**Remote-controlled crawler mower with dozer blade**

**Who needs it and why**
- Rental firms hire it out to clear road banks, dykes and solar parks, where nobody should ride or walk behind a mower.
- Hirers are untrained: they hit stones, push soil and hose the machine down afterwards.

**What it must do**
- Cut 900 mm wide; cutting height set by radio from 30 to 250 mm.
- Push soil with 3.7 kN at the dozer blade's edge, which works from 30 mm below ground to 200 mm above.
- Drive at 5 km/h between plots.
- Work along banks of 30° and climb them in short runs.
- Work a six-hour day without mains, with stops under ten minutes to refill or recharge.
- Carry the hirer's lamps or tools at two points in front, 10 kg each.

**Limits**
- Trailer bed: 2,000 mm long and 1,550 mm wide, at any blade position.
- Height: 850 mm at any cutting height, to pass under solar tables.
- Mass: 600 kg.
- Any electric drive runs at 48 V, which the depot's chargers fit.

**Safety and care**
- A stop button, or loss of radio, halts tracks and cutters.
- Machinery safety rules apply, with thrown-object and blade-stop tests before sale.
- Rain, dust and a hose must not stop it.
- Knives, tracks and other wearing parts are changed with hand tools and no hoist.

**Volume and cost**
- 300 a year.
- Factory cost €7,500 at most; tooling for the whole machine €20,000 at most.

**Design reasoning**

**What the bank and the blade ask for**

At the 600 kg limit, a 30° bank pulls back with 600 × 9.81 × sin 30° = 2,940 N. The sprocket has ten teeth at 60 mm pitch, so its pitch radius is 95.5 mm, and each side needs 140 N·m. With an estimated 20 N·m for rolling, that makes 160 N·m. A push of 3.7 kN needs 177 N·m a side, before rolling losses. The push sets the peak torque.

Across the bank, the machine tips only if its centre of mass is higher than 585 / tan 30° = 1,013 mm. A machine under 850 mm cannot reach that.

**Fitting a 900 mm cut onto a 2 m trailer**

| Choice | Taken | Alternative | Why it loses |
|---|---|---|---|
| Energy | Petrol engine, generator, small 48 V pack | Battery only | One hour at 13.4 kW takes about 100 kg of lithium cells (130 Wh/kg), too heavy to swap by hand |
| Engine's place | On the cutting deck, rising with it | On the frame above the deck | The belts would run 300 mm out of line |
| | | On the frame behind the deck | Adds the engine's 473 mm: 2,270 mm long |
| Cutters | Two, staggered | One of 900 mm | 270 mm longer: 2,067 mm |
| Lift | Scissors with lying actuators | Upright actuators of 300 mm stroke | 492 mm long when shut, on a raised deck at 385 mm: 877 mm high |
| Track drive | Electric gearmotors | Hydraulic motors | The pump's hoses would have to follow the deck, and a parking brake comes extra |

**Two cutters that overlap without touching**

The spindles are 440 mm apart across the machine and 170 mm along it. Each knife's corner runs at √(228² + 30²) = 230 mm, so the cut is 440 + 460 = 900 mm. The paths overlap by 20 mm. The spindles are 472 mm apart, which leaves 12 mm between the knife circles.

Rental customers hit stones, so each knife swings on a shoulder bolt. At about 3,050 rpm its 0.24 kg pulls with 0.24 × 0.176 × 319² = 4.3 kN. On a 3.2 mm lever that bends the bolt's 14 mm neck at about 51 MPa. An 8 mm doubler under the deck spreads the knock.

The engine gives 13.4 kW. About 3 kW goes to the generator, and the rest reaches the cutters through an electric clutch with a blade brake.

**Raising the deck 300 mm**

Scissor arms 471 mm long turn 168 mm of actuator travel into 300 mm of lift. The worst place is the top, where the arms lie nearly flat. An estimated 137 kg there needs 137 × 9.81 × 467/64 = 9.8 kN, and two actuators give 24 kN. With a side's whole load on one arm end, the 40 × 10 mm arm sees 157 N·m and half the 9.8 kN pull at its 20 mm bore: 67 + 24 = 91 MPa. The screws lock themselves.

On a bank, gauge bars on the deck bear on acetal pads on the frame, so the scissors are not left to hold the deck sideways alone.

**Tracks**

An 800 W motor gives 2.55 N·m at 3,000 rpm. Through 35:1 at 90% that is 80 N·m, and 201 N·m at 50 A. Push and rolling together need 177 + 20 = 197 N·m; a 31.36:1 gearbox would give 180 N·m, about a tenth too little. At 150 rpm the track runs at 5.4 km/h with 46 N·m left. Both motors together draw 1.9 kW at rated load and the three actuators 0.6 kW, and the generator gives 2.5 kW.

The output shaft is held on both sides of the sprocket: by the gearbox on one 10 mm plate and by a flange bearing on another. Both plates are bored after welding, since heat pulls them out of line. A screw pushes the idler forward. It can go back 45 mm to fit the track and forward 15 mm to take up wear.

**Dozer**

With the edge 50 mm below ground, the push acts 332 mm under the pivot: 3.7 kN × 0.332 m = 1,230 N·m. The actuator gives 12 kN × 139 mm = 1,670 N·m at its shortest lever. The blade is 1,400 mm wide and covers the tracks' 1,350 mm.

If the blade's own sheet did the cutting, the whole welded blade would be scrap once its edge was worn. So a 60 × 15 mm bar in front takes the wear and stands 15 mm below the sheet. Eight M10 bolts hold it from behind. It is turned over when one edge is worn, and replaced after the other.

**What €20,000 of tooling allows**

A press die for one hood could use up the whole sum. Laser cutting and folding need no special dies, so they make most of the machine.

| Pieces | Material | Process | What it asks of the shape |
|---|---|---|---|
| Frame tubes | S235 | Sawn, welded | Stock sections |
| Track beams, trays, deck, brackets | S235, 4–10 mm | Laser, folded | Room for bends |
| Scissor arms, rails, dozer blade and arms | S355, 5–10 mm | Laser; blade folded | Bush seats reamed |
| Dozer's edge | S355 flat bar, 60 × 15 mm | Sawn, drilled, tapped | Holes on the middle line, so that it can be turned over |
| Hoods | DC01, 2 mm | Laser, folded | Flat facets, open corners |
| Wheels and rollers | Cast iron | Sand-cast, turned | Rounded webs; both bearing seats in one line |
| Axles, spindles, hubs | C45 | Turned | Steps from one axis |
| Clevis pins and knife bolts | 42CrMo4 | Turned | Relief behind the thread |
| Knives | Spring steel | Laser, ground | Flat, both edges alike |
| Belt hatch | DC01, 2 mm | Spun | Round, tapered |
| Guide pads, curtains | Acetal, rubber | Cut from sheet | Flat |

**Bought units and wiring**

Engine, clutch, generator, gearmotors, actuators, tracks, belts, batteries and radio are bought. All wheels and both spindles use one bearing size, the 6205.

Four 12 V blocks make 48 V, for track motors and actuators. At 12 V each actuator would take 16 A, from a battery that the depot's chargers don't fit; at 48 V it takes 4 A. A separate 12 V battery feeds starter and controls. Key switch, stop button and isolator form one loop. Opening it drops the relays: the track brakes close, the clutch brakes the knives and the ignition is earthed. Loss of radio drops the same relays. Leads and fuel hose hang in loops long enough for the whole lift.

**Assembly and service**

1. Weld and coat the frame, then fit wheels and track drives.
2. Fit tank and control box on the frame. Build the deck on a bench with engine, belts, knives and scissors.
3. Fit the lift actuators and their shaft, raise the deck into the frame and put in four pins from outside.
4. Fit tracks, the other electrics, dozer and hoods.

For a belt change, the covers and the round hatch under the deck come off. With the crank bolt out, the clutch's field is turned 45° so that its tab meets a notch, and the 130 mm clutch comes down through a 150 mm hole. The engine stays in place.

**Check against the brief**

- Cut 900 mm: met.
- Cutting height: met, 18 to 318 mm; the full lift takes 34 s.
- Push 3.7 kN: to be tested. At peak the drive gives 2 × 201 / 0.0955 = 4,210 N, and the estimated rolling takes 420 N of it. That leaves 3.79 kN, only 2% to spare, so push and grip are to be measured.
- Blade's edge: met, 50 mm below ground to 250 mm above.
- 5 km/h: met, 5.4 km/h on firm ground.
- Along 30° banks: static tipping met; grip and engine oil supply to be tested.
- Climbing 30°: missed head-on. The torque suffices, but the raised blade touches at 22°, so steeper banks are entered aslant; in reverse it still drags at the foot. At 530 kg, rated torque holds only about 14° for long. Will entering aslant do for the buyer? Head-on, the edge must rise to about 360 mm, with pivot and actuator laid out anew.
- Six-hour day: refill time to be tested. The 6 l tank lasts about an hour at full load.
- Front points, 10 kg each: met. The load hangs 98 mm ahead of the ear's bolt and turns the ear with 98 N × 0.098 m = 9.6 N·m, which a single bolt would hold only by its grip. So the ear reaches down to the nose's screw, 44 mm below, which takes the turn with about 220 N.
- Size: met, 1,800 × 1,400 × 767 mm at the extremes of travel.
- Mass: met. The design mass is 494 kg; the pieces may add up to 530 kg, to be weighed.
- 48 V: met. Track drive and actuators both draw on the pack; the price of the 48 V actuators, with driver, relay and breaker to suit, is open.
- Stops, thrown objects and safety rules: to be tested. One processor drops the relays when the radio is lost, so the risk assessment and the stop circuit's performance level (ISO 13849-1) must be worked out too.
- Hose and dust: to be tested. The control box is IP66. Breaker and volt meter are types sealed to IP66 front and back, as spray gets round the panel.
- Hand tools, no hoist: to be tested. The dozer's edge is a bar of 10 kg, which comes off with eight bolts.
- Cost and tooling: not costed; both are to be priced at 300 a year before release. Laser-cut and folded parts, stock tubes and shared bearings serve them.

Another weak spot I accept: tracks and dozer blade stand out beyond the cut and leave 250 mm unmown beside an obstacle. Still open is the front tube, which comes close to yield when the dozer's actuator stalls. It must get a thicker wall or S355 steel, with bending and twist worked out together, before release.

**Steep banks, head-on**

The model below doesn't have the higher blade lift that a head-on climb needs. Its release waits for the buyer's answer on the climb.

design.py (build123d, millimetres) builds the pieces and their assembly, and ends with product, the parts list, where each made piece names the folder of its shop programs. Its other words: bodies: what moves as one, the first standing still; joins: how the copies of a body hold; joints: a tree, each at 0 in the pose drawn; stops: copies that meet at the end of a range; loops: pins that close a linkage; couples: gears, screws, belts and cables; followers: pushed along until they touch; rolls: how it runs on the floor; cables: drawn only; order: each copy with the way it comes from, and how far; show: about six seconds of the product at work; along: threaded on before the wire is fixed; digs: goes into the ground; yearly: how many are made in a year; spec: the ratings, loads, sizes and flows of such a product; drives: what moves each axis; tools: tool points with their payload. Part 1 of 4:

FILE: design.py
"""Radio-controlled crawler mower, 900 mm cut, with dozer blade. x forward, y left, z up."""

import math

from build123d import *


SIDES = (-1, 1)  # right, left
SKIN, TRAY, SHEET, PLATE, HEAVY = 2, 4, 5, 8, 10  # sheet and plate thicknesses
CLEAR = {3: 3.4, 4: 4.5, 5: 5.5, 6: 6.6, 8: 9, 10: 11, 12: 13.5, 16: 17.5}  # ISO 273 holes
WASHER = {8: (8.4, 16, 1.6), 12: (13, 24, 2.5)}  # ISO 7089
LARGE_WASHER = (37, 13, 3)  # ISO 7093, for M12

# Track and wheels
TRACK_Y, TRACK_W, TRACK_PITCH, TRACK_LINKS = 585, 180, 60, 50
CARCASS, TREAD, CORD = 18, 12, 8  # the cords lie 8 from the inner face
WINDOW = (34, 16)
HORN_Y, HORN_H = 18, 24
ROAD_D, ROAD_W, ROAD_PITCH = 145, 110, 270
ROAD_Z = TREAD + CARCASS + ROAD_D / 2
ROAD_X = [k * ROAD_PITCH for k in (-1.5, -0.5, 0.5, 1.5)]
IDLER, IDLER_D, IDLER_W = (611, 230), 175, 100
CARRIER, CARRIER_D, CARRIER_W, CARRIER_DISC = (-45, 254), 130, 100, 18
SPROCKET, TEETH, SPROCKET_ROOT, SPROCKET_TIP, SPROCKET_T = (-557, 228), 10, 175, 210, 12
HUB_D, RIM_GAP, RIM_T, WEB_T = 66, 56, 8, 11
B6205 = (25, 52, 15)
BEARING_GAP, LIP = 56, 3  # between a wheel's bearings
CIRCLIP = (55, 2.15, 2)  # DIN 472 for the 6205's bore: groove, its width, ring
AXLE_D, AXLE_TAP = 30, 25
AXLE_SPIGOT, AXLE_SLOT, AXLE_PLAY = 17, 17.4, 0.4  # an axle's spigots slide into slots, and its bolts close the play at its shoulders

# Frame
TUBE, TUBE_WALL = 40, 3
FRAME_Y, FRAME_TOP, FRAME_REAR, FRAME_FRONT = 445, 445, -686, 680
INNER_Y, FRAME_LOW = FRAME_Y - TUBE, FRAME_TOP - TUBE
TUBE_Y, TUBE_Z = FRAME_Y - TUBE / 2, FRAME_TOP - TUBE / 2
CROSS_X, FRONT_TUBE, FRONT_X = (-380, -302), (80, 40, 4), 520
BEAM_W, BEAM_TOP, BEAM_LOW, BEAM_FLAT, BEAM_END = 130, 183, 83, 412, 436
POST_X, POST_LEAN = (-380, 455), 19
POST_L = (FRAME_LOW - BEAM_TOP) / math.cos(math.radians(POST_LEAN))
POST_Y = TUBE_Y + POST_L / 2 * math.sin(math.radians(POST_LEAN))
FOOT_X, FOOT_L = (-325, 398), 170
PEDESTAL, PEDESTAL_X, PEDESTAL_Z = (80, 60, 4, 90), -365, BEAM_TOP + HEAVY  # length, width, wall, height; it stands on its foot
PEDESTAL_FOOT = (132, 97)  # its length at the inner and at the outer edge, from the beam's rear end
DRIVE_FACE = PEDESTAL[1] / 2 + HEAVY  # outer faces of motor and bearing plate, from the track's middle
TIE_BOLTS = [(PEDESTAL_X, z) for z in (226, 266)]
REAR_X = -696

# Track tension
HOUSING, HOUSING_WALL, HOUSING_X = 50, 4, (235, BEAM_FLAT)
SLIDE_Z = BEAM_TOP + HOUSING / 2
FORK_X, FORK_GAP, TENSION = 494, 104, (-45, 15)  # back to fit the track, forward to take up its wear
SLIDER_TUBE, SLIDER_WALL, SLIDER_W = 45, 5, HOUSING - 2 * HOUSING_WALL - 0.4  # milled to a greased fit in the housing
SLIDER_X, CAP_T, ADJUSTER_L = HOUSING_X[0] - TENSION[0], 12, 80

# Track drive
SHAFT_D, KEY_W, KEY_H, KEY_SINK, KEY_RISE = 25, 8, 7, 4, 3.3  # DIN 6885
SPROCKET_HUB, HUB_BOSS, HUB_FLANGE, HUB_PCD = (-28, 29.5), 45, (90, 12), 68
GEAR_RATIO, GEAR_SPIGOT, GEAR_PCD, GEAR_FLANGE = 35, 80, 140, (160, 12)
GEAR_END, MOTOR_END, BRAKE_END = -158, -348, -393
UCFC_SPIGOT, UCFC_PCD, UCFC_FLANGE = 70, 90, (115, 10)  # UCFC205
UCFC_RING, UCFC_BALLS = (DRIVE_FACE - 4.3, DRIVE_FACE + 29.8), DRIVE_FACE + 10  # its inner ring, from and to
END_WASHER = (36, 4)

# Scissor lift
ARM_L, ARM_W = 471, 40
TOP_PIN, DROP, LIFT_DOWN, LIFT_UP = (286, 508), 264, 100, 200
SPAN, SPAN_LOW, SPAN_HIGH = (math.sqrt(ARM_L**2 - h**2) for h in (DROP, DROP + LIFT_DOWN, DROP - LIFT_UP))
LOW_PIN, MID_PIN = (TOP_PIN[0], TOP_PIN[1] - DROP), (TOP_PIN[0] - SPAN / 2, TOP_PIN[1] - DROP / 2)
TOP_SLIDER, LOW_SLIDER = (TOP_PIN[0] - SPAN, TOP_PIN[1]), (TOP_PIN[0] - SPAN, LOW_PIN[1])
SLOT_X, OVERRUN = (TOP_PIN[0] - SPAN_HIGH, TOP_PIN[0] - SPAN_LOW), 4  # the whole 300 lift; the slots run on past both ends
INNER_ARM_Y, OUTER_ARM_Y, HANGER_Y = (FRAME_Y + 2 + k * (HEAVY + 2) for k in range(3))  # inner faces
PIN_D, PIN_PLAY, PIN_HOLE, PIN_HEAD, PIN_SOCKET = 16, 0.06, 16.3, (26, 6), 8
CLEVIS_PIN = (41.5, 21)  # journal and thread: the nut seats its washer on the shoulder, and does not draw the clevis together
BUSH_D, BUSH_PRESS, SPACER = 20, 0.06, (24, 16.5, 13)
JOURNAL, RAIL_SLOT = PIN_D - PIN_PLAY, BUSH_D + 0.4
LIFT_SHAFT_D, LIFT_SHAFT_Y, LIFT_SHAFT_TAP = 30, FRAME_Y - PLATE - 1, 24
TOP_PIN_Y, SLIDE_PIN_Y = (y + HEAVY + 0.5 - CLEVIS_PIN[0] for y in (OUTER_ARM_Y, INNER_ARM_Y))  # where their shoulders seat
PIVOT_BOSS = (34, 28, 4)  # outside the rail, through it, and its floor
# The middle and lower pivots are stubs, welded into the arms by a spigot; each step is a diameter and the height at which it ends
STUB_SPIGOT, STUB_TAP = (20, 8), 19
SHORT_STUB = [(26, 1.8), (JOURNAL, 12.5)]
LONG_STUB = [(26, 13.8), (JOURNAL, 25)]
CLEVIS_GAP, EYE_W = 25, 24
CLEVIS_Y = INNER_Y - PLATE - CLEVIS_GAP / 2
LIFT_ANCHOR = (-540, TOP_PIN[1])

# Deck
DECK_X, DECK_TOP, DECK_LOW = (-285, 400), 185, 108  # all four walls end 10 below the knives
GAUGE, GAUGE_X, GAUGE_TOP = (16, 25), 355, 520
GUIDE_PAD, GUIDE_SCREWS, GUIDE_RIB = (52, 38, 4), [(-18, 0), (18, 0)], (200, 45)
GAUGE_Y = FRAME_Y + GUIDE_PAD[2] + 0.5 + GAUGE[1] / 2
BRIDGE_X, BRIDGE_Y, BRIDGE_TOP, BRIDGE_FOOT = (-130, 240), 355, 269, 45
BRIDGE_BOLTS = [(x, s * (BRIDGE_Y - 25)) for x in (BRIDGE_X[0] - 28, BRIDGE_X[1] + 28) for s in SIDES]
ENGINE, ENGINE_PCD, CRANK_D, CRANK_KEY, CRANK_KEY_RISE = (84, 0), 240, 25.4, 6.35, 3
GENERATOR, GENERATOR_EARS, GENERATOR_SWING = (-47, 275), [(80, 38), (-50, -72)], 7  # its pivot and its slotted ear; degrees each way
SPINDLES, SPINDLE_Z, SPINDLE_PCD, CARRIER_PCD = [(-25, -220), (145, 220)], 132, 92, 50
SPINDLE_SEATS, SPINDLE_L, SPINDLE_KEY = (13, 72), 117, (105.5, 20)  # heights above the flange's underside
SPINDLE_CASE, SPINDLE_FLANGE, SPINDLE_TAP = (68, 10, 93), 112, 20  # the case: diameter, bottom, top
DOUBLER_D, DOUBLER_Z, SERVICE_HOLE = 190, DECK_TOP - TRAY - PLATE, 26
KNIFE_R, KNIFE_X, KNIFE_W, KNIFE_T, KNIFE_BEVEL = 145, (-25, 83), 60, 6, 30
KNIFE_HEAD, KNIFE_JOURNAL, KNIFE_SPIGOT, KNIFE_THREAD = (34, 5), (20, KNIFE_T + 0.4), (14, PLATE - 1), 19  # the knife's shoulder bolt: diameter and length
B_BELT, A_BELT, V_ANGLE = (17, 11), (13, 8), 34  # ISO 4184 sections; ISO 4183 grooves for small pulleys
PULLEY_Z, PULLEY_TOP, BELT_Z, GENERATOR_BELT_Z = 236, 257, (224, 205), 245
CLUTCH_Z, CLUTCH_D = 157.5, 130  # the lower end of its hub
CLUTCH_TAB_R, CLUTCH_TAB_W = 104, 28
TAB_NOTCH, TAB_NOTCH_WAY = (CLUTCH_TAB_R + 2, CLUTCH_TAB_W + 4), 225  # in the hatch's hole, between two screws: the clutch's tab comes down through it
ENGINE_PULLEY_D, SPINDLE_PULLEY_D, GENERATOR_PULLEY_D, JOCKEY_D = 119, 139, 90, 100
SPINDLE_HUB, BELL_D, GENERATOR_PULLEY_L, RIM_W = (227, 250), 84, 26, 24
JOCKEY_OFFSETS, JOCKEY_TRAVEL, JOCKEY_WAYS = (84, 90), (-30, 20), (1, -1)  # for belts BX 34 and BX 33; the right jockey is drawn forward, the left one back
SLIDE_W, SLIDE_BOLTS, SLIDE_TAB, JACK_Z, JACK_L = 70, [(14, -22), (14, 22)], (69, 42), 28, 100  # from the bridge's wall and the deck's top
POST_SPIGOT, POST_THREAD = (16, 4), 13
HATCH, HATCH_HOLE, HATCH_PCD, HATCH_DEPTH, COVER_FOOT = 220, 150, 176, 38, 32
COVER_SCREW_X, COVER_SCREW_Y = (-80, 190), BRIDGE_Y + 21
TIE_X, TIE_Y = BRIDGE_X[0] + 22, {"choke": -285, "throttle": -260, "fuel": -230, "harness": -110, "starter": 72, "earth": 106, "generator": 140}
ENGINE_GROOVE = (GENERATOR_BELT_Z - PULLEY_Z, A_BELT)
CLUTCH_LEAD, CLUTCH_GROMMET = (0, 227), 16  # through the bridge's rear wall
GENERATOR_GROOVE = (GENERATOR_BELT_Z - PULLEY_TOP + GENERATOR_PULLEY_L, A_BELT)
CURTAIN, CURTAIN_Z, CURTAIN_Y = (920, 65, 4), 140, [k * 215 for k in range(-2, 3)]

# Dozer
DOZER_PIVOT, DOZER_RANGE = (640, 280), (-18, 36)  # the edge goes from 250 above the ground to 50 below
BLADE_W, BLADE_TOP, FACET, FACET_LEAN, FACET_STEP = 1400, (960, 596), 107, 37, 21
EDGE_BAR, EDGE_Y = (60, 15, 15), [(k - 3.5) * 185 for k in range(8)]  # height, thickness, and how far it stands below the blade's sheet; its bolts
DOZER_ARM_Y, DOZER_TUBE, GUSSET_Z = CLEVIS_Y - CLEVIS_GAP / 2 + 1, (820, 378), 320
DOZER_ANCHOR, DOZER_EYE, DOZER_STROKE = (452, 548), (860, 445), (72.5, 112.5)

# Hoods
HOOD_Y, HOOD_TOP, HOOD_FRONT, HOOD_CHAMFER, SEAM_Z = 482, 650, -145, 58, 452
HOOD_SCREW_X, HOOD_SCREW_Z, FILLER = (-641, -375), 443, (-253, 203)
REAR_SCREW, SKIRT_SCREWS = (245, 463), [(352, 432), (418, 293)]
NOSE_X, NOSE_TOP, NOSE_LOW, NOSE_CHAMFER = (483, 692), 592, 378, 64
NOSE_SCREW, EAR_BOLT = (588, 461), (588, 505)

# Switch panel
PANEL_Y, PANEL_HOLE = FRAME_Y + TRAY, 22.5
PANEL_STUDS, STUD = [(-600, 432), (-330, 432)], (6, 12)
EARTH_SCREW, SERVO_SOCKET, SERVO_SOCKET_EARS = (-622, 549), (-484, 518), [(-32, 0), (32, 0)]
STOP_BUTTON, KEY_SWITCH, ISOLATOR = (-574, 544), (-568, 597), (-655, 372)
SOCKET, METER, BREAKER = (-489, 598), (-492, 552), (-432, 575)
SOCKET_EARS, METER_EARS, BREAKER_EARS = [(-20, 0), (20, 0)], [(-29, 0), (29, 0)], [(0, -33), (0, 33)]
SERVOS, SERVO_EARS = [(-460, 445), (-252, 478)], [(-22, 20), (22, 20)]
BATTERY_X, BATTERY_H, BLOCK, STARTER_Y = -575, 170, (181, 77), 160
STARTER, POST_WELL = (175, 242, 175), 20  # EN 50342 size LB2, its posts sunk in the lid
BLOCK_Y = [-242 + k * (BLOCK[1] + 0.5) for k in range(4)]
CLAMP_Y, CLAMP_ANGLE, FOAM, FOAM_SET, THICK_FOAM = 305, (30, 3), 6, 4, 12  # foam under clamp and tank is squeezed by a quarter or a third
CLAMP_X, CLAMP_Z = BATTERY_X + 13 - CLAMP_ANGLE[0], FRAME_LOW + STARTER[2] + FOAM_SET
FUSE_BLOCK, FUSE_BLOCK_Y, FUSE_BLOCK_Z, FUSE_STUDS = (28, 124, 18), (-30, 190), 19, (36, 12, -12, -36)  # the battery's stud, then three fused ones
CONTROLLERS = [(-635, s * 195) for s in SIDES]
CONTROLLER_EARS, CONTROLLER_BASE = [(x, y) for x in (-30, 30) for y in (-92, 92)], 4.5
GROMMETS, GROMMET_D = [(-440, s * 130) for s in SIDES], 40
SHELF_Z = FRAME_TOP + TRAY
TANK_Z, LANE_Z = SHELF_Z + FOAM_SET, SHELF_Z + 8  # cables run forward in lanes under the lift actuators
TANK, TANK_AT, STRAP_X = (190, 235, 155), (-303, 168), -315
STRAP_Y = [TANK_AT[1] + s * (TANK[1] / 2 + 17) for s in SIDES]
TANK_OUTLET, TAP_REACH, FILTER = (-73, 112), 42, (34, 56)  # the outlet: across and up the front wall
BOX, BOX_AT, BOX_WALL, BOX_FLOOR = (180, 280, 80), (-302, -140), 3, 11
BOX_FEET = [(x, y) for x in (-40, 40) for y in (-128, 128)]
LID_SCREWS = [(x * (BOX[0] / 2 - 8), y * (BOX[1] / 2 - 8)) for x in SIDES for y in SIDES]
GLAND_Y, GLAND_Z, AERIAL_GLAND = [k * 28 for k in range(-4, 5)], 60, 20
TWIN_GLAND, TWIN_LEAD, TWIN_PITCH = 3, 6, 7  # the gland that takes the actuators' two supply leads, one above the other
GLANDS = [(20 if k == TWIN_GLAND else 16, y) for k, y in enumerate(GLAND_Y)]  # thread and place
AERIAL_ARM, AERIAL_L, AERIAL_FEET = (88, 100, 24), 98, [(-222, -312, SHELF_Z), (-560, 0, FRAME_LOW - TRAY)]  # the bracket: reach, height, width
BOARD, BOARD_AT = (100, 120, 1.6), (22, -60)
BOARD_HOLES = [(x * (BOARD[0] / 2 - 5), y * (BOARD[1] / 2 - 5)) for x in SIDES for y in SIDES]
DRIVER, CONTACTOR, RELAY = (84, 98, 22), (42, 74, 36), (28, 74, 24)  # width, length over the ears, height
DRIVER_AT, CONTACTOR_AT, RELAY_AT, RECEIVER_AT = (30, 54), (-56, 70), (-55, -14), (0, 119)
PLUGS = {"panel": (-41, -34), "controllers": (-41, -10), "engine": (-41, 14), "contactor": (-41, 36), "driver": (5, 52), "receiver": (41, 35)}  # on the board


def ring_of(pcd, start=45):
    """Four points on a bolt circle."""
    return [(pcd / 2 * math.cos(math.radians(start + 90 * k)), pcd / 2 * math.sin(math.radians(start + 90 * k))) for k in range(4)]


def around(centre, points):
    return [(centre[0] + u, centre[1] + v) for u, v in points]


def heading(a, b):
    return math.degrees(math.atan2(b[1] - a[1], b[0] - a[0]))


def ahead(point, angle, length):
    return (point[0] + length * math.cos(math.radians(angle)), point[1] + length * math.sin(math.radians(angle)))


def ears(module):
    return [(0, s * (module[1] / 2 - 6)) for s in SIDES]


JOCKEYS = [ahead(ahead(ENGINE, heading(ENGINE, p), math.dist(ENGINE, p) / 2), heading(ENGINE, p) + 90, out) for p, out in zip(SPINDLES, JOCKEY_OFFSETS)]
BRIDGE_WALLS = (BRIDGE_X[1] + SHEET, BRIDGE_X[0] - SHEET)  # the outer face that each jockey's slide passes
SLIDE_REACH = [abs(wall - x) for wall, (x, _) in zip(BRIDGE_WALLS, JOCKEYS)]
SLIDE_CLAMPS = [(wall + way * u, y + v) for wall, way, (_, y) in zip(BRIDGE_WALLS, JOCKEY_WAYS, JOCKEYS) for u, v in SLIDE_BOLTS]
FACET_WAYS = [-90 - FACET_LEAN + k * FACET_STEP for k in range(5)]
BLADE_BACK = [BLADE_TOP]
for way in FACET_WAYS:
    BLADE_BACK.append(ahead(BLADE_BACK[-1], way, FACET))
TRACK_WHEELS = [(*SPROCKET, SPROCKET_ROOT / 2), (ROAD_X[0], ROAD_Z, ROAD_D / 2), (ROAD_X[-1], ROAD_Z, ROAD_D / 2), (*IDLER, IDLER_D / 2), (*CARRIER, CARRIER_D / 2)]


# ---------------------------------------------------------------- sketch helpers


def outline(*corners, mode=Mode.ADD):
    """Adds a polygon to the open sketch; a third number rounds that corner."""
    face = Face(Wire.make_polygon([c[:2] for c in corners]))
    for u, v, *radius in corners:
        if radius and radius[0]:
            face = face.fillet_2d(radius[0], [face.vertices().sort_by_distance((u, v, 0))[0]])
    add(face, mode=mode)


def holes(d, points, mode=Mode.SUBTRACT):
    """Circles in the open sketch."""
    with Locations(*points):
        Circle(d / 2, mode=mode)


def axle_slot(point, way, reach):
    """Cuts a slot from the open sketch: an axle at point lies in its round end, and its mouth, so far along way, flares"""
    half, flare = AXLE_SLOT / 2, 4
    with Locations(Pos(*point) * Rot(0, 0, way) * Pos(half - AXLE_SPIGOT / 2, 0)):
        Circle(half, mode=Mode.SUBTRACT)
        side = [(0, half), (reach - flare, half), (reach + 2 * flare, half + 3 * flare)]
        outline(*[(u, -v) for u, v in side], *side[::-1], mode=Mode.SUBTRACT)


def folded(t, *path, radius=None):
    """Adds the section of sheet folded along path, the metal to the left; the inner radius is t unless given."""
    r = radius or t
    ways = [heading(a, b) for a, b in zip(path, path[1:])]
    near, far = [], []
    for point, before, after in zip(path, [ways[0], *ways], [*ways, ways[-1]]):
        turn = (after - before + 180) % 360 - 180
        radii = (0, 0) if abs(turn) < 1e-6 else (r + t, r) if turn > 0 else (r, r + t)
        near.append((*point, radii[0]))
        far.append((*ahead(point, before + turn / 2 + 90, t / math.cos(math.radians(turn / 2))), radii[1]))
    outline(*near, *far[::-1])


def box_section(w, h, wall):
    """Adds a cold-formed hollow section (EN 10219) to the open sketch."""
    RectangleRounded(w, h, 2 * wall)
    RectangleRounded(w - 2 * wall, h - 2 * wall, wall, mode=Mode.SUBTRACT)


def half_section(*corners):
    """The (radius, height) outline of a round piece, to revolve about Z."""
    with BuildSketch(Plane.XZ) as section:
        outline(*corners)
    return section.sketch


def circles(plane, d, points):
    """Circles on a plane, to extrude as holes or bosses."""
    with BuildSketch(plane) as pattern:
        holes(d, points, Mode.ADD)
    return pattern.sketch


def block(plane, w, h, r, points=((0, 0),)):
    """Rounded rectangles on a plane, to extrude."""
    with BuildSketch(plane) as pattern:
        with Locations(*points):
            RectangleRounded(w, h, r)
    return pattern.sketch


def level(z):
    return Plane.XY.offset(z)


def wrap(wheels):
    """Where a belt meets and leaves each of the wheels (x, y, radius), listed counterclockwise: two angles each."""
    leaves = [heading(a, b) - math.degrees(math.acos((a[2] - b[2]) / math.dist(a[:2], b[:2]))) for a, b in zip(wheels, [*wheels[1:], wheels[0]])]
    return [(on, on + (off - on) % 360) for on, off in zip([leaves[-1], *leaves], leaves)]


def belt_line(wheels, out=0):
    """The closed line of a belt, so far outside the wheels."""
    arcs = [[ahead(w, a, w[2] + out) for a in (on, (on + off) / 2, off)] for w, (on, off) in zip(wheels, wrap(wheels))]
    return Wire([e for a, b in zip(arcs, [*arcs[1:], arcs[0]]) for e in (Edge.make_three_point_arc(*a), Edge.make_line(a[2], b[0]))])


def v_groove(d, z, belt):
    """The corners of a V groove (ISO 4183) in a pulley's half section, from below."""
    top, depth = belt[0] / 2, belt[1] + 3
    root = top - depth * math.tan(math.radians(V_ANGLE / 2))
    return [(d / 2, z - top), (d / 2 - depth, z - root), (d / 2 - depth, z + root), (d / 2, z + top)]


# ---------------------------------------------------------------- frame


def make_tube(length, w=TUBE, h=TUBE, wall=TUBE_WALL):
    with BuildPart() as tube:
        with BuildSketch():
            box_section(w, h, wall)
        extrude(amount=length)
    return tube.part


def make_side_tube():
    with BuildPart() as tube:
        add(make_tube(FRAME_FRONT - FRAME_REAR))
        extrude(circles(Plane.YZ, 5, [(0, x + GAUGE_X - FRAME_REAR) for x, _ in GUIDE_SCREWS]), amount=TUBE, mode=Mode.SUBTRACT)  # M5, for the guide pad
    return tube.part


def make_cross_tube():
    return make_tube(2 * INNER_Y)


def make_front_tube():
    """Takes the dozer's brackets at its ends and its actuator's pull in the middle"""
    return make_tube(2 * INNER_Y, *FRONT_TUBE)


def make_post_foot():
    return make_tube(FOOT_L)


def make_post():
    lean = Vector(0, math.sin(math.radians(POST_LEAN)), math.cos(math.radians(POST_LEAN)))
    with BuildPart() as post:
        with BuildSketch():
            box_section(TUBE, TUBE, TUBE_WALL)
        extrude(amount=POST_L, both=True)
        for s in SIDES:
            split(bisect_by=Plane((0, 0, s * POST_L / 2), z_dir=lean * s), keep=Keep.BOTTOM)
    return post.part


def make_track_beam():
    half, shoulder = BEAM_W / 2, BEAM_TOP - 2 * SHEET
    with BuildPart() as beam:
        with BuildSketch(Plane.YZ):
            folded(SHEET, (half, BEAM_LOW), (half, BEAM_TOP), (-half, BEAM_TOP), (-half, BEAM_LOW))
        extrude(amount=BEAM_END, both=True)
        with BuildSketch(Plane.XZ):
            end = [(BEAM_END, BEAM_LOW, 14), (BEAM_END, 128, 25), (BEAM_FLAT, shoulder - 2), (BEAM_FLAT, BEAM_TOP + 1)]
            outline(*end, *[(-x, *rest) for x, *rest in end[::-1]])
            for x in ROAD_X:
                axle_slot((x, ROAD_Z), -90, ROAD_Z - BEAM_LOW)
            with Locations((0, 127)), GridLocations(ROAD_PITCH, 0, 3, 1):
                RegularPolygon(14, 6, major_radius=False, mode=Mode.SUBTRACT)  # mud holes
        extrude(amount=BEAM_W, both=True, mode=Mode.INTERSECT)
    return beam.part


def make_carrier_lug():
    foot = BEAM_TOP - 25 - CARRIER[1]
    with BuildPart() as lug:
        with BuildSketch(Plane.XZ):
            outline((-52, foot, 4), (52, foot, 4), (52, -10, 35), (0, 29, 45), (-52, -10, 35))
            axle_slot((0, 0), 90, 18)
        extrude(amount=PLATE / 2, both=True)
    return lug.part


def make_pedestal_foot():
    """Spans the beam's top from bend to bend, and takes the sprocket's moment to both flanges."""
    (inner, outer), half = PEDESTAL_FOOT, BEAM_W / 2 - 2 * SHEET
    with BuildPart() as foot:
        with BuildSketch():
            outline((0, -half, 4), (inner, -half, 4), (outer, half, 4), (0, half, 4))
        extrude(amount=HEAVY / 2, both=True)
    return foot.part


def make_pedestal():
    length, width, wall, height = PEDESTAL
    with BuildPart() as pedestal:
        with BuildSketch():
            box_section(length, width, wall)
        extrude(amount=height)
        extrude(circles(Plane.XZ, CLEAR[12], [(0, z - PEDESTAL_Z) for _, z in TIE_BOLTS]), amount=width, both=True, mode=Mode.SUBTRACT)
    return pedestal.part


def make_drive_plate(radius, bore, pcd, thread):
    """A plate from the pedestal back to the sprocket's axis, which is its origin. Both plates are bored in line after welding."""
    front = PEDESTAL_X + PEDESTAL[0] / 2 - SPROCKET[0]
    top = PEDESTAL_Z + PEDESTAL[3] - SPROCKET[1]
    with BuildPart() as plate:
        with BuildSketch(Plane.XZ):
            outline((0, -radius), (78, -radius + 8, 20), (136, -20, 20), (front, -20, 4), (front, top, 4), (110, top), (0, radius))
            Circle(radius)
            holes(bore, [(0, 0)])
            holes(thread, ring_of(pcd))
            holes(CLEAR[12], [(x - SPROCKET[0], z - SPROCKET[1]) for x, z in TIE_BOLTS])
        extrude(amount=HEAVY / 2, both=True)
    return plate.part


def make_motor_plate():
    return make_drive_plate(GEAR_FLANGE[0] / 2 + 1, GEAR_SPIGOT, GEAR_PCD, 8)


def make_bearing_plate():
    return make_drive_plate(62, UCFC_SPIGOT, UCFC_PCD, 10)


def make_tension_housing():
    return make_tube(HOUSING_X[1] - HOUSING_X[0], HOUSING, HOUSING, HOUSING_WALL)


def make_housing_cap():
    with BuildPart() as cap:
        with BuildSketch():
            RectangleRounded(HOUSING - 2, HOUSING - 2, 7)
            holes(16, [(0, 0)])
        extrude(amount=CAP_T)
    return cap.part


def make_lift_rail():
    front, rear, top, waist = 358, -211, 535, 514
    with BuildPart() as rail:
        with BuildSketch(Plane.XZ):
            outline((front, FRAME_TOP), (front, top - 15), (front - 15, top), (268, top, 8), (240, waist, 8), (25, waist, 8), (0, top, 8),
                    (rear + 24, top, 8), (rear, top - 24, 8), (rear, FRAME_TOP))
            with Locations((sum(SLOT_X) / 2, TOP_PIN[1])):
                SlotCenterToCenter(SLOT_X[1] - SLOT_X[0] + 2 * OVERRUN, RAIL_SLOT, mode=Mode.SUBTRACT)
            holes(PIVOT_BOSS[1] + 0.2, [TOP_PIN])
        extrude(amount=PLATE / 2, both=True)
    return rail.part


def make_battery_tray():
    """Its upturned rear edge carries hood and skirt"""
    under, back = FRAME_LOW - TRAY, REAR_X + SKIN
    with BuildPart() as tray:
        with BuildSketch(Plane.XZ):
            folded(TRAY, (back, REAR_SCREW[1] + 15), (back, under), (CROSS_X[0] - 5, under))
        extrude(amount=FRAME_Y, both=True)
        with BuildSketch(level(under)):
            with Locations(*[(POST_X[0], s * FRAME_Y) for s in SIDES]):
                RectangleRounded(TUBE + 16, 2 * TUBE + 20, 4)
            holes(CLEAR[8], [(BATTERY_X, s * CLAMP_Y) for s in SIDES], Mode.ADD)
            holes(GROMMET_D, GROMMETS, Mode.ADD)
        extrude(amount=TRAY, mode=Mode.SUBTRACT)
        extrude(circles(Plane.YZ.offset(back), CLEAR[8], [(s * y, z) for y, z in (REAR_SCREW, SKIRT_SCREWS[0]) for s in SIDES]), amount=TRAY, mode=Mode.SUBTRACT)
    return tray.part


def make_battery_frame():
    """Keeps the batteries from sliding on the tray"""
    with BuildPart() as frame:
        with BuildSketch():
            RectangleRounded(BLOCK[0] + 24, 2 * CLAMP_Y - 24, 6)
            with Locations((0, sum(BLOCK_Y) / 4)):
                RectangleRounded(BLOCK[0] + 1, BLOCK_Y[-1] - BLOCK_Y[0] + BLOCK[1] + 1, 3, mode=Mode.SUBTRACT)
            with Locations((0, STARTER_Y)):
                RectangleRounded(STARTER[0] + 1, STARTER[1] + 1, 3, mode=Mode.SUBTRACT)
        extrude(amount=SHEET)
    return frame.part


def make_shelf():
    """Under tank and control box"""
    with BuildPart() as shelf:
        with BuildSketch():
            with Locations((BOX_AT[0], 0)):
                RectangleRounded(BOX[0] + 4, 660, 6)
            holes(CLEAR[5], around(BOX_AT, BOX_FEET))
        extrude(amount=TRAY)
    return shelf.part


def make_lift_rib():
    """Two take the rear eye of each lift actuator"""
    (x, z), front = LIFT_ANCHOR, CROSS_X[0] - TUBE / 2
    with BuildPart() as rib:
        with BuildSketch(Plane.XZ):
            outline((x - 55, FRAME_LOW), (front - 8, FRAME_LOW), (front, FRAME_LOW + 8), (front, FRAME_TOP - 4), (x + 20, z - 45, 10), (x + 20, z + 20, 19),
                    (x - 20, z + 20, 19), (x - 20, z - 20, 20), (x - 55, FRAME_TOP, 10))
            holes(PIN_HOLE, [LIFT_ANCHOR])
        extrude(amount=PLATE / 2, both=True)
    return rib.part


def make_dozer_bracket():
    (x, z), front = DOZER_PIVOT, FRONT_X + FRONT_TUBE[0] / 2
    with BuildPart() as bracket:
        with BuildSketch(Plane.XZ):
            outline((488, FRAME_LOW), (488, 385), (528, 362, 20), (x - 33, 337, 15), (x - 33, z - 33, 32), (x + 33, z - 33, 32), (x + 33, FRAME_LOW - 8, 15),
                    (x - 20, FRAME_TOP - 8, 15), (front, FRAME_TOP - 8), (front, FRAME_LOW))
            holes(PIN_HOLE, [DOZER_PIVOT])
        extrude(amount=PLATE / 2, both=True)
    return bracket.part


def make_actuator_lug():
    """Two take the rear eye of the dozer's actuator, and grip the front tube from above and behind"""
    (x, z), rear, front = DOZER_ANCHOR, FRONT_X - FRONT_TUBE[0] / 2, FRONT_X + FRONT_TUBE[0] / 2 - 10
    with BuildPart() as lug:
        with BuildSketch(Plane.XZ):
            outline((front, FRAME_TOP), (front, FRAME_TOP + 3), (x + 9, z - 48, 6), (x + 23, z - 14, 10), (x + 23, z + 23, 21), (x - 27, z + 23, 24), (x - 27, z - 65, 30),
                    (rear - 14, FRAME_LOW + 8, 5), (rear, FRAME_LOW + 8), (rear, FRAME_TOP))
            holes(PIN_HOLE, [DOZER_ANCHOR])
        extrude(amount=PLATE / 2, both=True)
    return lug.part


def make_pivot_boss():
    """Welded through the rail; the top pin seats on its floor, which is its origin"""
    outer, spigot, floor = PIVOT_BOSS
    rail, end = FRAME_Y - TOP_PIN_Y, OUTER_ARM_Y - 0.5 - TOP_PIN_Y
    with BuildPart() as boss:
        revolve(half_section((6.5, -floor), (spigot / 2 - 0.5, -floor), (spigot / 2, 0.5 - floor), (spigot / 2, rail), (outer / 2, rail), (outer / 2, end), (PIN_D / 2 + 0.5, end),
                             (PIN_D / 2, end - 0.5), (PIN_D / 2, 0), (6.5, 0)))
    return boss.part


def make_guide_pad():
    """A gauge bar slides on it when the deck hangs to one side on a bank"""
    with BuildPart() as pad:
        with BuildSketch():
            RectangleRounded(*GUIDE_PAD[:2], 4)
            holes(CLEAR[5], GUIDE_SCREWS)
        extrude(amount=GUIDE_PAD[2])
    return pad.part


def make_aerial_bracket():
    """Holds an aerial out beyond the steel of hood or tray"""
    reach, high, wide = AERIAL_ARM
    with BuildPart() as bracket:
        with BuildSketch(Plane.XZ):
            folded(TRAY, (0, 0), (0, high - TRAY), (reach + wide / 2, high - TRAY))
        extrude(amount=wide / 2, both=True)
        extrude(circles(level(high), CLEAR[6], [(reach, 0)]), amount=-TRAY, mode=Mode.SUBTRACT)
    return bracket.part


def make_ear_post():
    """Takes the nose's screw and the ear's bolt"""
    with BuildPart() as post:
        with BuildSketch(Plane.XZ):
            x, top = EAR_BOLT[0], EAR_BOLT[1] + 19
            outline((x - 45, FRAME_TOP), (x + 45, FRAME_TOP), (x + 25, top, 10), (x - 25, top, 10))
            holes(8, [NOSE_SCREW])
            holes(CLEAR[12], [EAR_BOLT])
        extrude(amount=PLATE / 2, both=True)
    return post.part


def make_hood_tab():
    """Stands off the side tube to the hood"""
    reach = HOOD_Y - SKIN - FRAME_Y
    with BuildPart() as tab:
        with BuildSketch(Plane.YZ):
            folded(SHEET, (0, -28), (reach, -28), (reach, 15))
        extrude(amount=15, both=True)
        extrude(circles(Plane.XZ, CLEAR[8], [(0, 0)]), amount=-reach, mode=Mode.SUBTRACT)
    return tab.part


def make_skirt_bracket(side):
    back, top, (screw_y, screw_z) = REAR_X + SKIN, FRAME_LOW - TRAY, SKIRT_SCREWS[1]
    with BuildPart() as bracket:
        with BuildSketch(level(screw_z - 15)):
            folded(SHEET, (-550, FRAME_Y), (back, FRAME_Y), (back, screw_y - 20))
        extrude(amount=top - screw_z + 15)
        with BuildSketch(Plane.XZ):
            outline((back + 16, screw_z - 15), (-550, screw_z - 15), (-550, top - 8))
            if side > 0:
                holes(PANEL_HOLE, [ISOLATOR], Mode.ADD)
        extrude(amount=-FRAME_Y, mode=Mode.SUBTRACT)
        extrude(circles(Plane.YZ.offset(back), CLEAR[8], [(screw_y, screw_z)]), amount=SHEET, mode=Mode.SUBTRACT)
        if side < 0:
            mirror(about=Plane.XZ, mode=Mode.REPLACE)
    return bracket.part


def make_left_skirt_bracket():
    return make_skirt_bracket(1)


def make_right_skirt_bracket():
    return make_skirt_bracket(-1)


# ---------------------------------------------------------------- running gear


def wheel_bore(width):
    """The hub's bore from the circlip's end to the lip: both 6205 seats in one line."""
    seat, end, (groove, wide, _) = B6205[1] / 2 - 0.01, BEARING_GAP / 2 + B6205[2], CIRCLIP
    return [(seat + 1, width / 2), (seat, width / 2 - 1), (seat, end + wide), (groove / 2, end + wide), (groove / 2, end), (seat, end), (seat, -end),
            (B6205[1] / 2 - LIP, -end), (B6205[1] / 2 - LIP, -width / 2)]


def spool_side(d, width, stock=0):
    """Half a wheel that straddles the track's horns, from its hub's face over one rim: dished, with draft."""
    face, rim, web = width / 2 + stock, d / 2 + stock, RIM_GAP / 2 + WEB_T
    return [(HUB_D / 2, face), (HUB_D / 2 + 1, web, 4), (d / 2 - RIM_T - 1, web, 4), (d / 2 - RIM_T, face), (rim - 1, face), (rim, face - 1),
            (rim, RIM_GAP / 2), (HUB_D / 2, RIM_GAP / 2, 5)]


def disc_side(d, width, stock=0):
    """Half a wheel that runs between the track's horns."""
    return [(HUB_D / 2 - 1, width / 2 + stock), (HUB_D / 2 + 0.5, 6, 4), (d / 2 - 14, 6, 4), (d / 2 - 10, CARRIER_DISC / 2, 3), (d / 2 + stock, CARRIER_DISC / 2)]


def make_wheel(side, width):
    with BuildPart() as wheel:
        revolve(half_section(*side, *[(r, -z, *rest) for r, z, *rest in side[::-1]], *wheel_bore(width)[::-1]))
    return wheel.part


def make_road_wheel():
    return make_wheel(spool_side(ROAD_D, ROAD_W), ROAD_W)


def make_idler():
    return make_wheel(spool_side(IDLER_D, IDLER_W), IDLER_W)


def make_carrier_roller():
    return make_wheel(disc_side(CARRIER_D, CARRIER_W), CARRIER_W)


def make_axle(gap, wall):
    """For a fork of this gap: each spigot ends just inside its wall."""
    seat, spigot, shoulder, end = B6205[0] / 2 + 0.004, AXLE_SPIGOT / 2, (gap - AXLE_PLAY) / 2, gap / 2 + wall - 0.5  # k5 for the 6205
    side = [(0, end - AXLE_TAP), (6, end - AXLE_TAP), (6, end), (spigot - 0.5, end), (spigot, end - 0.5), (spigot, shoulder), (seat - 0.5, shoulder), (seat, shoulder - 0.5),
            (seat, BEARING_GAP / 2), (AXLE_D / 2, BEARING_GAP / 2)]
    with BuildPart() as axle:
        revolve(half_section(*side, *[(r, -z) for r, z in side[::-1]]))
    return axle.part


def make_road_axle():
    return make_axle(BEAM_W - 2 * SHEET, SHEET)


def make_idler_axle():
    return make_axle(FORK_GAP, PLATE)


def make_carrier_axle():
    return make_axle(BEAM_W, PLATE)


def make_fork_cheek():
    back = FORK_X - IDLER[0]
    with BuildPart() as cheek:
        with BuildSketch(Plane.XZ):
            outline((back, -57, 3), (-70, -68, 15), (28, -45, 20), (28, 27, 12), (-72, 27, 15), (back + 14, 55, 3), (back, 55, 3))
            axle_slot((0, 0), 0, 28)
        extrude(amount=PLATE / 2, both=True)
    return cheek.part


def make_fork_web():
    with BuildPart() as web:
        with BuildSketch():
            Rectangle(FORK_GAP, 106)
            holes(12.5, [(0, SLIDE_Z - IDLER[1])])  # vents the slider
        extrude(amount=PLATE)
    return web.part


def make_slider():
    with BuildPart() as slider:
        with BuildSketch():
            box_section(SLIDER_TUBE, SLIDER_TUBE, SLIDER_WALL)
            Rectangle(SLIDER_W, SLIDER_W, mode=Mode.INTERSECT)
        extrude(amount=FORK_X - SLIDER_X)
    return slider.part


def make_slider_plug():
    """Welded into the slider's end; the adjuster only pushes on it, and takes no bending"""
    side = SLIDER_TUBE - 2 * SLIDER_WALL - 0.2
    with BuildPart() as plug:
        with BuildSketch():
            RectangleRounded(side, side, SLIDER_WALL)
        extrude(amount=CAP_T)
    return plug.part


def make_sprocket():
    """Ten teeth for the track's 60 pitch."""
    root, tip = SPROCKET_ROOT / 2, SPROCKET_TIP / 2
    with BuildPart() as sprocket:
        with BuildSketch():
            Circle(root)
            with PolarLocations(0, TEETH):
                outline((root - 6, -16), (tip, -7, 4), (tip, 7, 4), (root - 6, 16))
            holes(HUB_BOSS + 0.3, [(0, 0)])
            holes(CLEAR[10], ring_of(HUB_PCD))
            with PolarLocations(63, TEETH // 2):
                Circle(11, mode=Mode.SUBTRACT)
        extrude(amount=SPROCKET_T / 2, both=True)
    return sprocket.part


def keyway(d, w, rise):
    """A hub's keyway, toward +X."""
    with BuildSketch() as slot:
        Rectangle(d / 2 + rise, w, align=(Align.MIN, Align.CENTER))
    return slot.sketch


def make_hub(side, bore, key_w=KEY_W, rise=KEY_RISE):
    """A turned body with a keyed bore; side runs from its lower face to its upper."""
    low, high, r = side[0][1], side[-1][1], bore / 2
    with BuildPart() as hub:
        revolve(half_section((r + 0.5, low), *side, (r + 0.5, high), (r, high - 0.5), (r, low + 0.5)))
        extrude(keyway(bore, key_w, rise), amount=100, both=True, mode=Mode.SUBTRACT)
    return hub.part


SPROCKET_HUB_SIDE = [(HUB_BOSS / 2, SPROCKET_HUB[0]), (HUB_BOSS / 2, -SPROCKET_T / 2 - HUB_FLANGE[1]), (HUB_FLANGE[0] / 2, -SPROCKET_T / 2 - HUB_FLANGE[1]),
                     (HUB_FLANGE[0] / 2, -SPROCKET_T / 2), (HUB_BOSS / 2, -SPROCKET_T / 2), (HUB_BOSS / 2, SPROCKET_HUB[1] - 1), (HUB_BOSS / 2 - 1, SPROCKET_HUB[1])]


def make_sprocket_hub():
    with BuildPart() as hub:
        add(make_hub(SPROCKET_HUB_SIDE, SHAFT_D))
        extrude(circles(Plane.XY, 10, ring_of(HUB_PCD)), amount=SPROCKET_HUB[0], mode=Mode.SUBTRACT)
    return hub.part


def make_ring(outer, bore, length):
    with BuildPart() as ring:
        with BuildSketch():
            Circle(outer / 2)
            holes(bore, [(0, 0)])
        extrude(amount=length)
    return ring.part


HUB_SPACER = (34, 25.2, round(UCFC_RING[0] - SPROCKET_HUB[1], 1))


def make_hub_spacer():
    """Goes in through the bearing plate's bore, and shuts the hub in between the gearbox's shoulder and the bearing's ring"""
    return make_ring(*HUB_SPACER)


def make_end_washer():
    return make_ring(END_WASHER[0], 11.5, END_WASHER[1])


# ---------------------------------------------------------------- scissor lift


def make_scissor_arm(*bores):
    """Bores at top, middle and bottom: reamed for a bush, or cut for a stub."""
    with BuildPart() as arm:
        with BuildSketch():
            with Locations((ARM_L / 2, 0)):
                SlotCenterToCenter(ARM_L, ARM_W)
            for k, d in enumerate(bores):
                holes(d, [(k * ARM_L / 2, 0)])
        extrude(amount=HEAVY / 2, both=True)
    return arm.part


def make_outer_arm():
    return make_scissor_arm(BUSH_D, BUSH_D, STUB_SPIGOT[0] + 0.2)


def make_inner_arm():
    return make_scissor_arm(BUSH_D, STUB_SPIGOT[0] + 0.2, STUB_SPIGOT[0] + 0.2)


def make_lift_shaft():
    """The actuators pull on it; each end is bored for a pin's journal, and tapped beyond."""
    r, end, seat, bore = LIFT_SHAFT_D / 2, LIFT_SHAFT_Y, SLIDE_PIN_Y, PIN_D / 2
    side = [(0, seat - LIFT_SHAFT_TAP), (6, seat - LIFT_SHAFT_TAP), (6, seat), (bore, seat), (bore, end - 0.5), (bore + 0.5, end), (r - 0.5, end), (r, end - 0.5)]
    with BuildPart() as shaft:
        revolve(half_section(*side, *[(u, -z) for u, z in side[::-1]]))
    return shaft.part


RELIEF_M12, SOCKET_DEPTH = (9.5, 2.7), 6


def make_shoulder_pin(thread, steps):
    """An M12 end under the first shoulder, which is its origin; then steps of diameter and length, the last a head with a hexagon socket."""
    (neck, wide), side, top = RELIEF_M12, [], 0
    for d, length in steps:
        side += [(d / 2, top), (d / 2, top + length)]
        top += length
    (r, _), *side, (head, _) = side
    with BuildPart() as pin:
        revolve(half_section((0, -thread), (neck / 2, -thread), (6, -thread + 6 - neck / 2), (6, -wide), (neck / 2, -wide), (neck / 2, 0), (r - 0.4, 0), (r, 0.4), *side,
                             (head, top - 1), (head - 1, top), (0, top)))
        with BuildSketch(level(top)):
            RegularPolygon(PIN_SOCKET / 2, 6, major_radius=False)
        extrude(amount=-SOCKET_DEPTH, mode=Mode.SUBTRACT)
        extrude(circles(level(top - SOCKET_DEPTH), PIN_SOCKET, [(0, 0)]), amount=-2, mode=Mode.SUBTRACT)  # chip room
    return pin.part


def make_clevis_pin():
    return make_shoulder_pin(CLEVIS_PIN[1], [(JOURNAL, CLEVIS_PIN[0]), PIN_HEAD])


def make_stub(steps):
    """Its origin is the face that stands on the arm; its end has a lead-in for the bush, and M10 for the screw that keeps the bush on."""
    side = [p for (d, top), low in zip(steps, [0, *[z for _, z in steps]]) for p in ((d / 2, low), (d / 2, top))]
    (r, end), spigot, low = side.pop(), STUB_SPIGOT[0] / 2, -STUB_SPIGOT[1]
    floor = [(0, end - STUB_TAP), (0, low)] if end > STUB_TAP else []
    with BuildPart() as stub:
        revolve(half_section((spigot - 0.5, low), (spigot, low + 0.5), (spigot, 0), *side, (r, end - 0.3), (r - 0.3, end), (5, end), (5, end - STUB_TAP if floor else low), *floor))
    return stub.part


def make_short_stub():
    return make_stub(SHORT_STUB)


def make_long_stub():
    return make_stub(LONG_STUB)


def make_bush():
    """Bored 0.05 over, which it loses when it is pressed in. Two run loose, as rollers in the rails' slots."""
    r, bore = (BUSH_D + BUSH_PRESS) / 2, (PIN_D + 0.05) / 2
    with BuildPart() as bush:
        revolve(half_section((bore, 0), (r, 0), (r, HEAVY - 0.6), (r - 0.3, HEAVY), (bore + 0.3, HEAVY), (bore, HEAVY - 0.3)))
    return bush.part


def make_pivot_spacer():
    return make_ring(*SPACER)


# ---------------------------------------------------------------- cutting deck


def make_deck():
    """One blank with four walls, whose corners close to 0.2."""
    (rear, front), flat, shoulder = DECK_X, 2 * TRAY + 2, DECK_TOP - 3 * TRAY
    with BuildPart() as deck:
        with BuildSketch(Plane.YZ.offset(rear + flat)):
            folded(TRAY, (HANGER_Y, DECK_LOW), (HANGER_Y, DECK_TOP), (-HANGER_Y, DECK_TOP), (-HANGER_Y, DECK_LOW))
        extrude(amount=front - rear - 2 * flat)
        with BuildSketch(Plane.XZ):
            folded(TRAY, (front, DECK_LOW), (front, DECK_TOP), (rear, DECK_TOP), (rear, DECK_LOW))
        extrude(amount=HANGER_Y - flat, both=True)
        with BuildSketch(level(DECK_LOW)):  # below the bends the walls run on into the corners
            with Locations(((rear + front) / 2, 0)):
                with GridLocations(front - rear - TRAY, 0, 2, 1):
                    Rectangle(TRAY, 2 * HANGER_Y)
                with GridLocations(0, 2 * HANGER_Y - TRAY, 1, 2):
                    Rectangle(front - rear - 2 * TRAY - 0.4, TRAY)
        extrude(amount=shoulder - DECK_LOW)
        with BuildSketch(level(DECK_TOP)):
            holes(SPINDLE_CASE[0] + 2, SPINDLES, Mode.ADD)
            holes(CLEAR[8], [p for c in SPINDLES for p in around(c, ring_of(SPINDLE_PCD))], Mode.ADD)
            holes(CLEAR[10], BRIDGE_BOLTS, Mode.ADD)
            holes(HATCH_HOLE, [ENGINE], Mode.ADD)
            with Locations(ahead(ENGINE, TAB_NOTCH_WAY, TAB_NOTCH[0] / 2)):
                RectangleRounded(*TAB_NOTCH, 4, rotation=TAB_NOTCH_WAY)
            holes(CLEAR[8], around(ENGINE, ring_of(HATCH_PCD, 0)) + [(x, s * COVER_SCREW_Y) for s in SIDES for x in COVER_SCREW_X] + SLIDE_CLAMPS, Mode.ADD)
        extrude(amount=-TRAY, mode=Mode.SUBTRACT)
        extrude(circles(Plane.YZ, CLEAR[6], [(y, CURTAIN_Z) for y in CURTAIN_Y]), amount=front, both=True, mode=Mode.SUBTRACT)
    return deck.part


def make_spindle_doubler():
    """Welded under the deck; spreads a knock on a knife, and is tapped for the housing"""
    with BuildPart() as doubler:
        with BuildSketch():
            Circle(DOUBLER_D / 2)
            holes(SPINDLE_CASE[0] + 0.5, [(0, 0)])
            holes(8, ring_of(SPINDLE_PCD))
        extrude(amount=PLATE)
    return doubler.part


def make_hanger():
    rear, front, top, low = -203, LOW_PIN[0] + 22, LOW_PIN[1] + 22, DECK_TOP - 30
    with BuildPart() as hanger:
        with BuildSketch(Plane.XZ):
            outline((rear, low, 6), (front, low, 6), (front, top, 20), (front - 45, top, 15), (front - 100, DECK_TOP + 12, 20), (60, DECK_TOP + 12, 20), (8, top, 15), (rear, top, 18))
            with Locations((sum(SLOT_X) / 2, LOW_PIN[1])):
                SlotCenterToCenter(SLOT_X[1] - SLOT_X[0] + 2 * OVERRUN, PIN_HOLE, mode=Mode.SUBTRACT)
            with Locations((sum(SLOT_X) / 2, DECK_TOP + 18)):
                SlotCenterToCenter(140, 26, mode=Mode.SUBTRACT)
            holes(BUSH_D, [LOW_PIN])
        extrude(amount=HEAVY / 2, both=True)
    return hanger.part


def make_gauge_bar():
    """Rises past the rail: shows the driver how high the deck is, and holds the deck sideways."""
    high, half = GAUGE_TOP - DECK_TOP, GAUGE[0] / 2
    with BuildPart() as bar:
        with BuildSketch(Plane.XZ):
            outline((-half, 0), (half, 0), (half, high + half), (-half, high - half))
        extrude(amount=GAUGE[1] / 2, both=True)
    return bar.part


def make_guide_rib():
    """Under the deck, it takes a gauge bar's foot to the side wall, from which it is measured"""
    length, deep = GUIDE_RIB
    with BuildPart() as rib:
        with BuildSketch(Plane.YZ):
            outline((-TRAY, 0), (-length, 0), (-length, -8), (-30, -deep, 20), (0, -deep), (0, -TRAY))
        extrude(amount=PLATE / 2, both=True)
    return rib.part


def make_engine_bridge():
    """Carries engine and generator, and guards the belts."""
    (rear, front), under, way = BRIDGE_X, BRIDGE_TOP - SHEET, heading(ENGINE, GENERATOR)
    with BuildPart() as bridge:
        with BuildSketch(Plane.XZ):
            folded(SHEET, (rear - BRIDGE_FOOT, DECK_TOP), (rear, DECK_TOP), (rear, under), (front, under), (front, DECK_TOP), (front + BRIDGE_FOOT, DECK_TOP))
        extrude(amount=BRIDGE_Y, both=True)
        with BuildSketch(level(DECK_TOP)):
            holes(CLEAR[10], BRIDGE_BOLTS + around(ENGINE, ring_of(ENGINE_PCD)), Mode.ADD)
            holes(60, [ENGINE], Mode.ADD)
            holes(CLEAR[6], [(TIE_X, y) for y in TIE_Y.values()], Mode.ADD)  # for push-in cable ties
            holes(SERVICE_HOLE, SPINDLES, Mode.ADD)  # with a pulley's end bolt out, a belt passes over its hub
            holes(CLEAR[8], around(GENERATOR, GENERATOR_EARS), Mode.ADD)
            with Locations(GENERATOR):
                SlotCenterToCenter(24, 40, rotation=way)
        extrude(amount=BRIDGE_TOP - DECK_TOP, mode=Mode.SUBTRACT)
        for wall, (_, y) in zip(BRIDGE_WALLS, JOCKEYS):  # the jockeys' slides pass out here
            extrude(block(Plane.YZ.offset(wall), SLIDE_W + 2, 28, 2, [(y, DECK_TOP)]), amount=BRIDGE_FOOT, both=True, mode=Mode.SUBTRACT)
        extrude(circles(Plane.YZ.offset(rear), CLUTCH_GROMMET, [CLUTCH_LEAD]), amount=-SHEET, mode=Mode.SUBTRACT)
    return bridge.part


HATCH_FORM, HATCH_RADIUS = [(0, 0), (32, 0), (HATCH_HOLE / 2 - 6, 13), (HATCH_HOLE / 2 - 4, HATCH_DEPTH), (HATCH / 2, HATCH_DEPTH)], 4  # its inside, from the floor

def make_belt_hatch():
    """A spun cup round the clutch; with it off, the clutch comes down through the deck, and the belts pass under the crank"""
    with BuildPart() as hatch:
        with BuildSketch(Plane.XZ):
            folded(SKIN, *HATCH_FORM[::-1], radius=HATCH_RADIUS)
        revolve()
        extrude(circles(level(HATCH_DEPTH), CLEAR[8], ring_of(HATCH_PCD, 0)), amount=-SKIN, mode=Mode.SUBTRACT)
    return hatch.part


def make_belt_cover():
    """Closes one end of the bridge against fingers and grass"""
    high = BRIDGE_TOP - DECK_TOP - 2
    with BuildPart() as cover:
        with BuildSketch(Plane.YZ):
            folded(SKIN, (0, high), (0, 0), (COVER_FOOT, 0))
        extrude(amount=(BRIDGE_X[1] - BRIDGE_X[0]) / 2 + SHEET, both=True)
        extrude(circles(Plane.XY, CLEAR[8], [(x - sum(BRIDGE_X) / 2, COVER_SCREW_Y - BRIDGE_Y - 1) for x in COVER_SCREW_X]), amount=SKIN, mode=Mode.SUBTRACT)
    return cover.part


def make_spindle_housing():
    """Both 6205 seats in one line, between a lip and a circlip."""
    (d, low, top), seat, (groove, wide, _) = SPINDLE_CASE, B6205[1] / 2 - 0.005, CIRCLIP
    face, clip = DOUBLER_Z - SPINDLE_Z, SPINDLE_SEATS[1] + B6205[2]
    with BuildPart() as housing:
        revolve(half_section((seat - LIP, low), (d / 2 - 1, low), (d / 2, low + 1), (d / 2, face - PLATE), (SPINDLE_FLANGE / 2, face - PLATE), (SPINDLE_FLANGE / 2, face), (d / 2, face), (d / 2, top - 1), (d / 2 - 1, top),
                             (seat + 1, top), (seat, top - 1), (seat, clip + wide), (groove / 2, clip + wide), (groove / 2, clip), (seat, clip), (seat, SPINDLE_SEATS[0]),
                             (seat - LIP, SPINDLE_SEATS[0])))
        extrude(circles(level(face), CLEAR[8], ring_of(SPINDLE_PCD)), amount=-PLATE, mode=Mode.SUBTRACT)
    return housing.part


CUTTER_PILOT, CUTTER_FLANGE = 20, 74


def make_spindle():
    seat, slip, clip = SHAFT_D / 2 + 0.004, SHAFT_D / 2 - 0.02, SPINDLE_SEATS[1] + B6205[2]  # k5 under the 6205s
    with BuildPart() as spindle:
        revolve(half_section((0, -6), (CUTTER_PILOT / 2 - 1, -6), (CUTTER_PILOT / 2, -5), (CUTTER_PILOT / 2, 0), (CUTTER_FLANGE / 2, 0), (CUTTER_FLANGE / 2, PLATE), (16, PLATE),
                             (16, SPINDLE_SEATS[0]), (seat, SPINDLE_SEATS[0]), (seat, clip), (slip, clip + 1), (slip, SPINDLE_L - 1), (slip - 1, SPINDLE_L), (5, SPINDLE_L),
                             (5, SPINDLE_L - SPINDLE_TAP), (0, SPINDLE_L - SPINDLE_TAP)))
        extrude(circles(Plane.XY, 8, ring_of(CARRIER_PCD)), amount=PLATE, mode=Mode.SUBTRACT)
        with BuildSketch(Plane.YZ.offset(SHAFT_D / 2 - KEY_SINK)):
            with Locations((0, SPINDLE_KEY[0])):
                SlotOverall(SPINDLE_KEY[1], KEY_W, rotation=90)
        extrude(amount=KEY_H, mode=Mode.SUBTRACT)
    return spindle.part


BEARING_SPACER = (32, 25.2, SPINDLE_SEATS[1] - SPINDLE_SEATS[0] - B6205[2])
PULLEY_SPACER = (32, 25.2, SPINDLE_HUB[0] - SPINDLE_Z - SPINDLE_SEATS[1] - B6205[2])
JOCKEY_POSTS = [z - RIM_W / 2 - DECK_TOP - SHEET for z in BELT_Z]


def make_bearing_spacer():
    return make_ring(*BEARING_SPACER)


def make_pulley_spacer():
    return make_ring(*PULLEY_SPACER)


def make_jockey_post(high):
    """Its spigot is plug-welded in the slide, on whose top is its origin; the sheave's sleeve is clamped on it by an M10 nut."""
    (spigot, deep), end = POST_SPIGOT, high + RIM_W + POST_THREAD
    with BuildPart() as post:
        revolve(half_section((0, -deep), (spigot / 2, -deep), (spigot / 2, 0), (12, 0), (12, high), (5, high), (5, end - 1), (4, end), (0, end)))
    return post.part


def make_tall_jockey_post():
    return make_jockey_post(JOCKEY_POSTS[0])


def make_low_jockey_post():
    return make_jockey_post(JOCKEY_POSTS[1])


def make_jockey_slide(reach):
    """Carries a jockey out through the bridge's wall, which lies so far along X. There a jack screw draws it, and two bolts clamp it from above"""
    (tab, high), (slack, take_up) = SLIDE_TAB, JOCKEY_TRAVEL
    with BuildPart() as slide:
        with BuildSketch(Plane.XZ):
            folded(SHEET, (-25, 0), (reach + tab, 0), (reach + tab, high))
        extrude(amount=SLIDE_W / 2, both=True)
        with BuildSketch():
            holes(POST_SPIGOT[0] + 0.2, [(0, 0)], Mode.ADD)
            with Locations(*around((reach - (slack + take_up) / 2, 0), SLIDE_BOLTS)):
                SlotCenterToCenter(take_up - slack, CLEAR[8])
        extrude(amount=SHEET, mode=Mode.SUBTRACT)
        extrude(circles(Plane.YZ.offset(reach + tab), 8, [(0, JACK_Z)]), amount=-SHEET, mode=Mode.SUBTRACT)
    return slide.part


def make_right_jockey_slide():
    return make_jockey_slide(SLIDE_REACH[0])


def make_left_jockey_slide():
    return make_jockey_slide(SLIDE_REACH[1])


def make_spindle_pulley(belt_z):
    """A bell that hangs over the housing, so that the belt pulls near the upper bearing. Its origin is the hub's lower face."""
    r, bore, groove, top = SPINDLE_PULLEY_D / 2, SHAFT_D / 2, belt_z - SPINDLE_HUB[0], SPINDLE_HUB[1] - SPINDLE_HUB[0]
    low, rim, bell = groove - RIM_W / 2, groove + RIM_W / 2, BELL_D / 2
    back = [(r, rim)] if rim > PLATE else [(r, rim), (bell + PLATE, rim), (bell + PLATE, PLATE)]
    with BuildPart() as pulley:
        revolve(half_section((bore + 0.5, 0), (bell, 0), (bell, low), (r, low), *v_groove(2 * r, groove, B_BELT), *back, (24, back[-1][1]), (24, top), (bore + 0.5, top),
                             (bore, top - 0.5), (bore, 0.5)))
        extrude(keyway(SHAFT_D, KEY_W, KEY_RISE), amount=top, mode=Mode.SUBTRACT)
    return pulley.part


def make_right_spindle_pulley():
    return make_spindle_pulley(BELT_Z[0])


def make_left_spindle_pulley():
    return make_spindle_pulley(BELT_Z[1])


def make_engine_pulley():
    """Above the clutch: it drives the generator whenever the engine runs."""
    r, top = ENGINE_PULLEY_D / 2, PULLEY_TOP - PULLEY_Z
    return make_hub([(r, 0), *v_groove(2 * r, *ENGINE_GROOVE), (r, top - 2), (24, top - 2), (24, top)], CRANK_D, CRANK_KEY, CRANK_KEY_RISE)


def make_generator_pulley():
    r = GENERATOR_PULLEY_D / 2
    return make_hub([(r, 0), *v_groove(2 * r, *GENERATOR_GROOVE), (r, GENERATOR_PULLEY_L - 2), (24, GENERATOR_PULLEY_L - 2),
                     (24, GENERATOR_PULLEY_L)], SHAFT_D)


def make_knife_carrier():
    with BuildPart() as carrier:
        with BuildSketch():
            outline((-26, KNIFE_R + 26, 20), (-42, 0, 200), (-26, -KNIFE_R - 26, 20), (26, -KNIFE_R - 26, 20), (42, 0, 200), (26, KNIFE_R + 26, 20))
            holes(CUTTER_PILOT + 0.3, [(0, 0)])
            holes(CLEAR[8], ring_of(CARRIER_PCD))
            holes(KNIFE_SPIGOT[0] + 0.2, [(0, s * KNIFE_R) for s in SIDES])
        extrude(amount=-PLATE)
    return carrier.part


KNIFE_LAND = 0.3
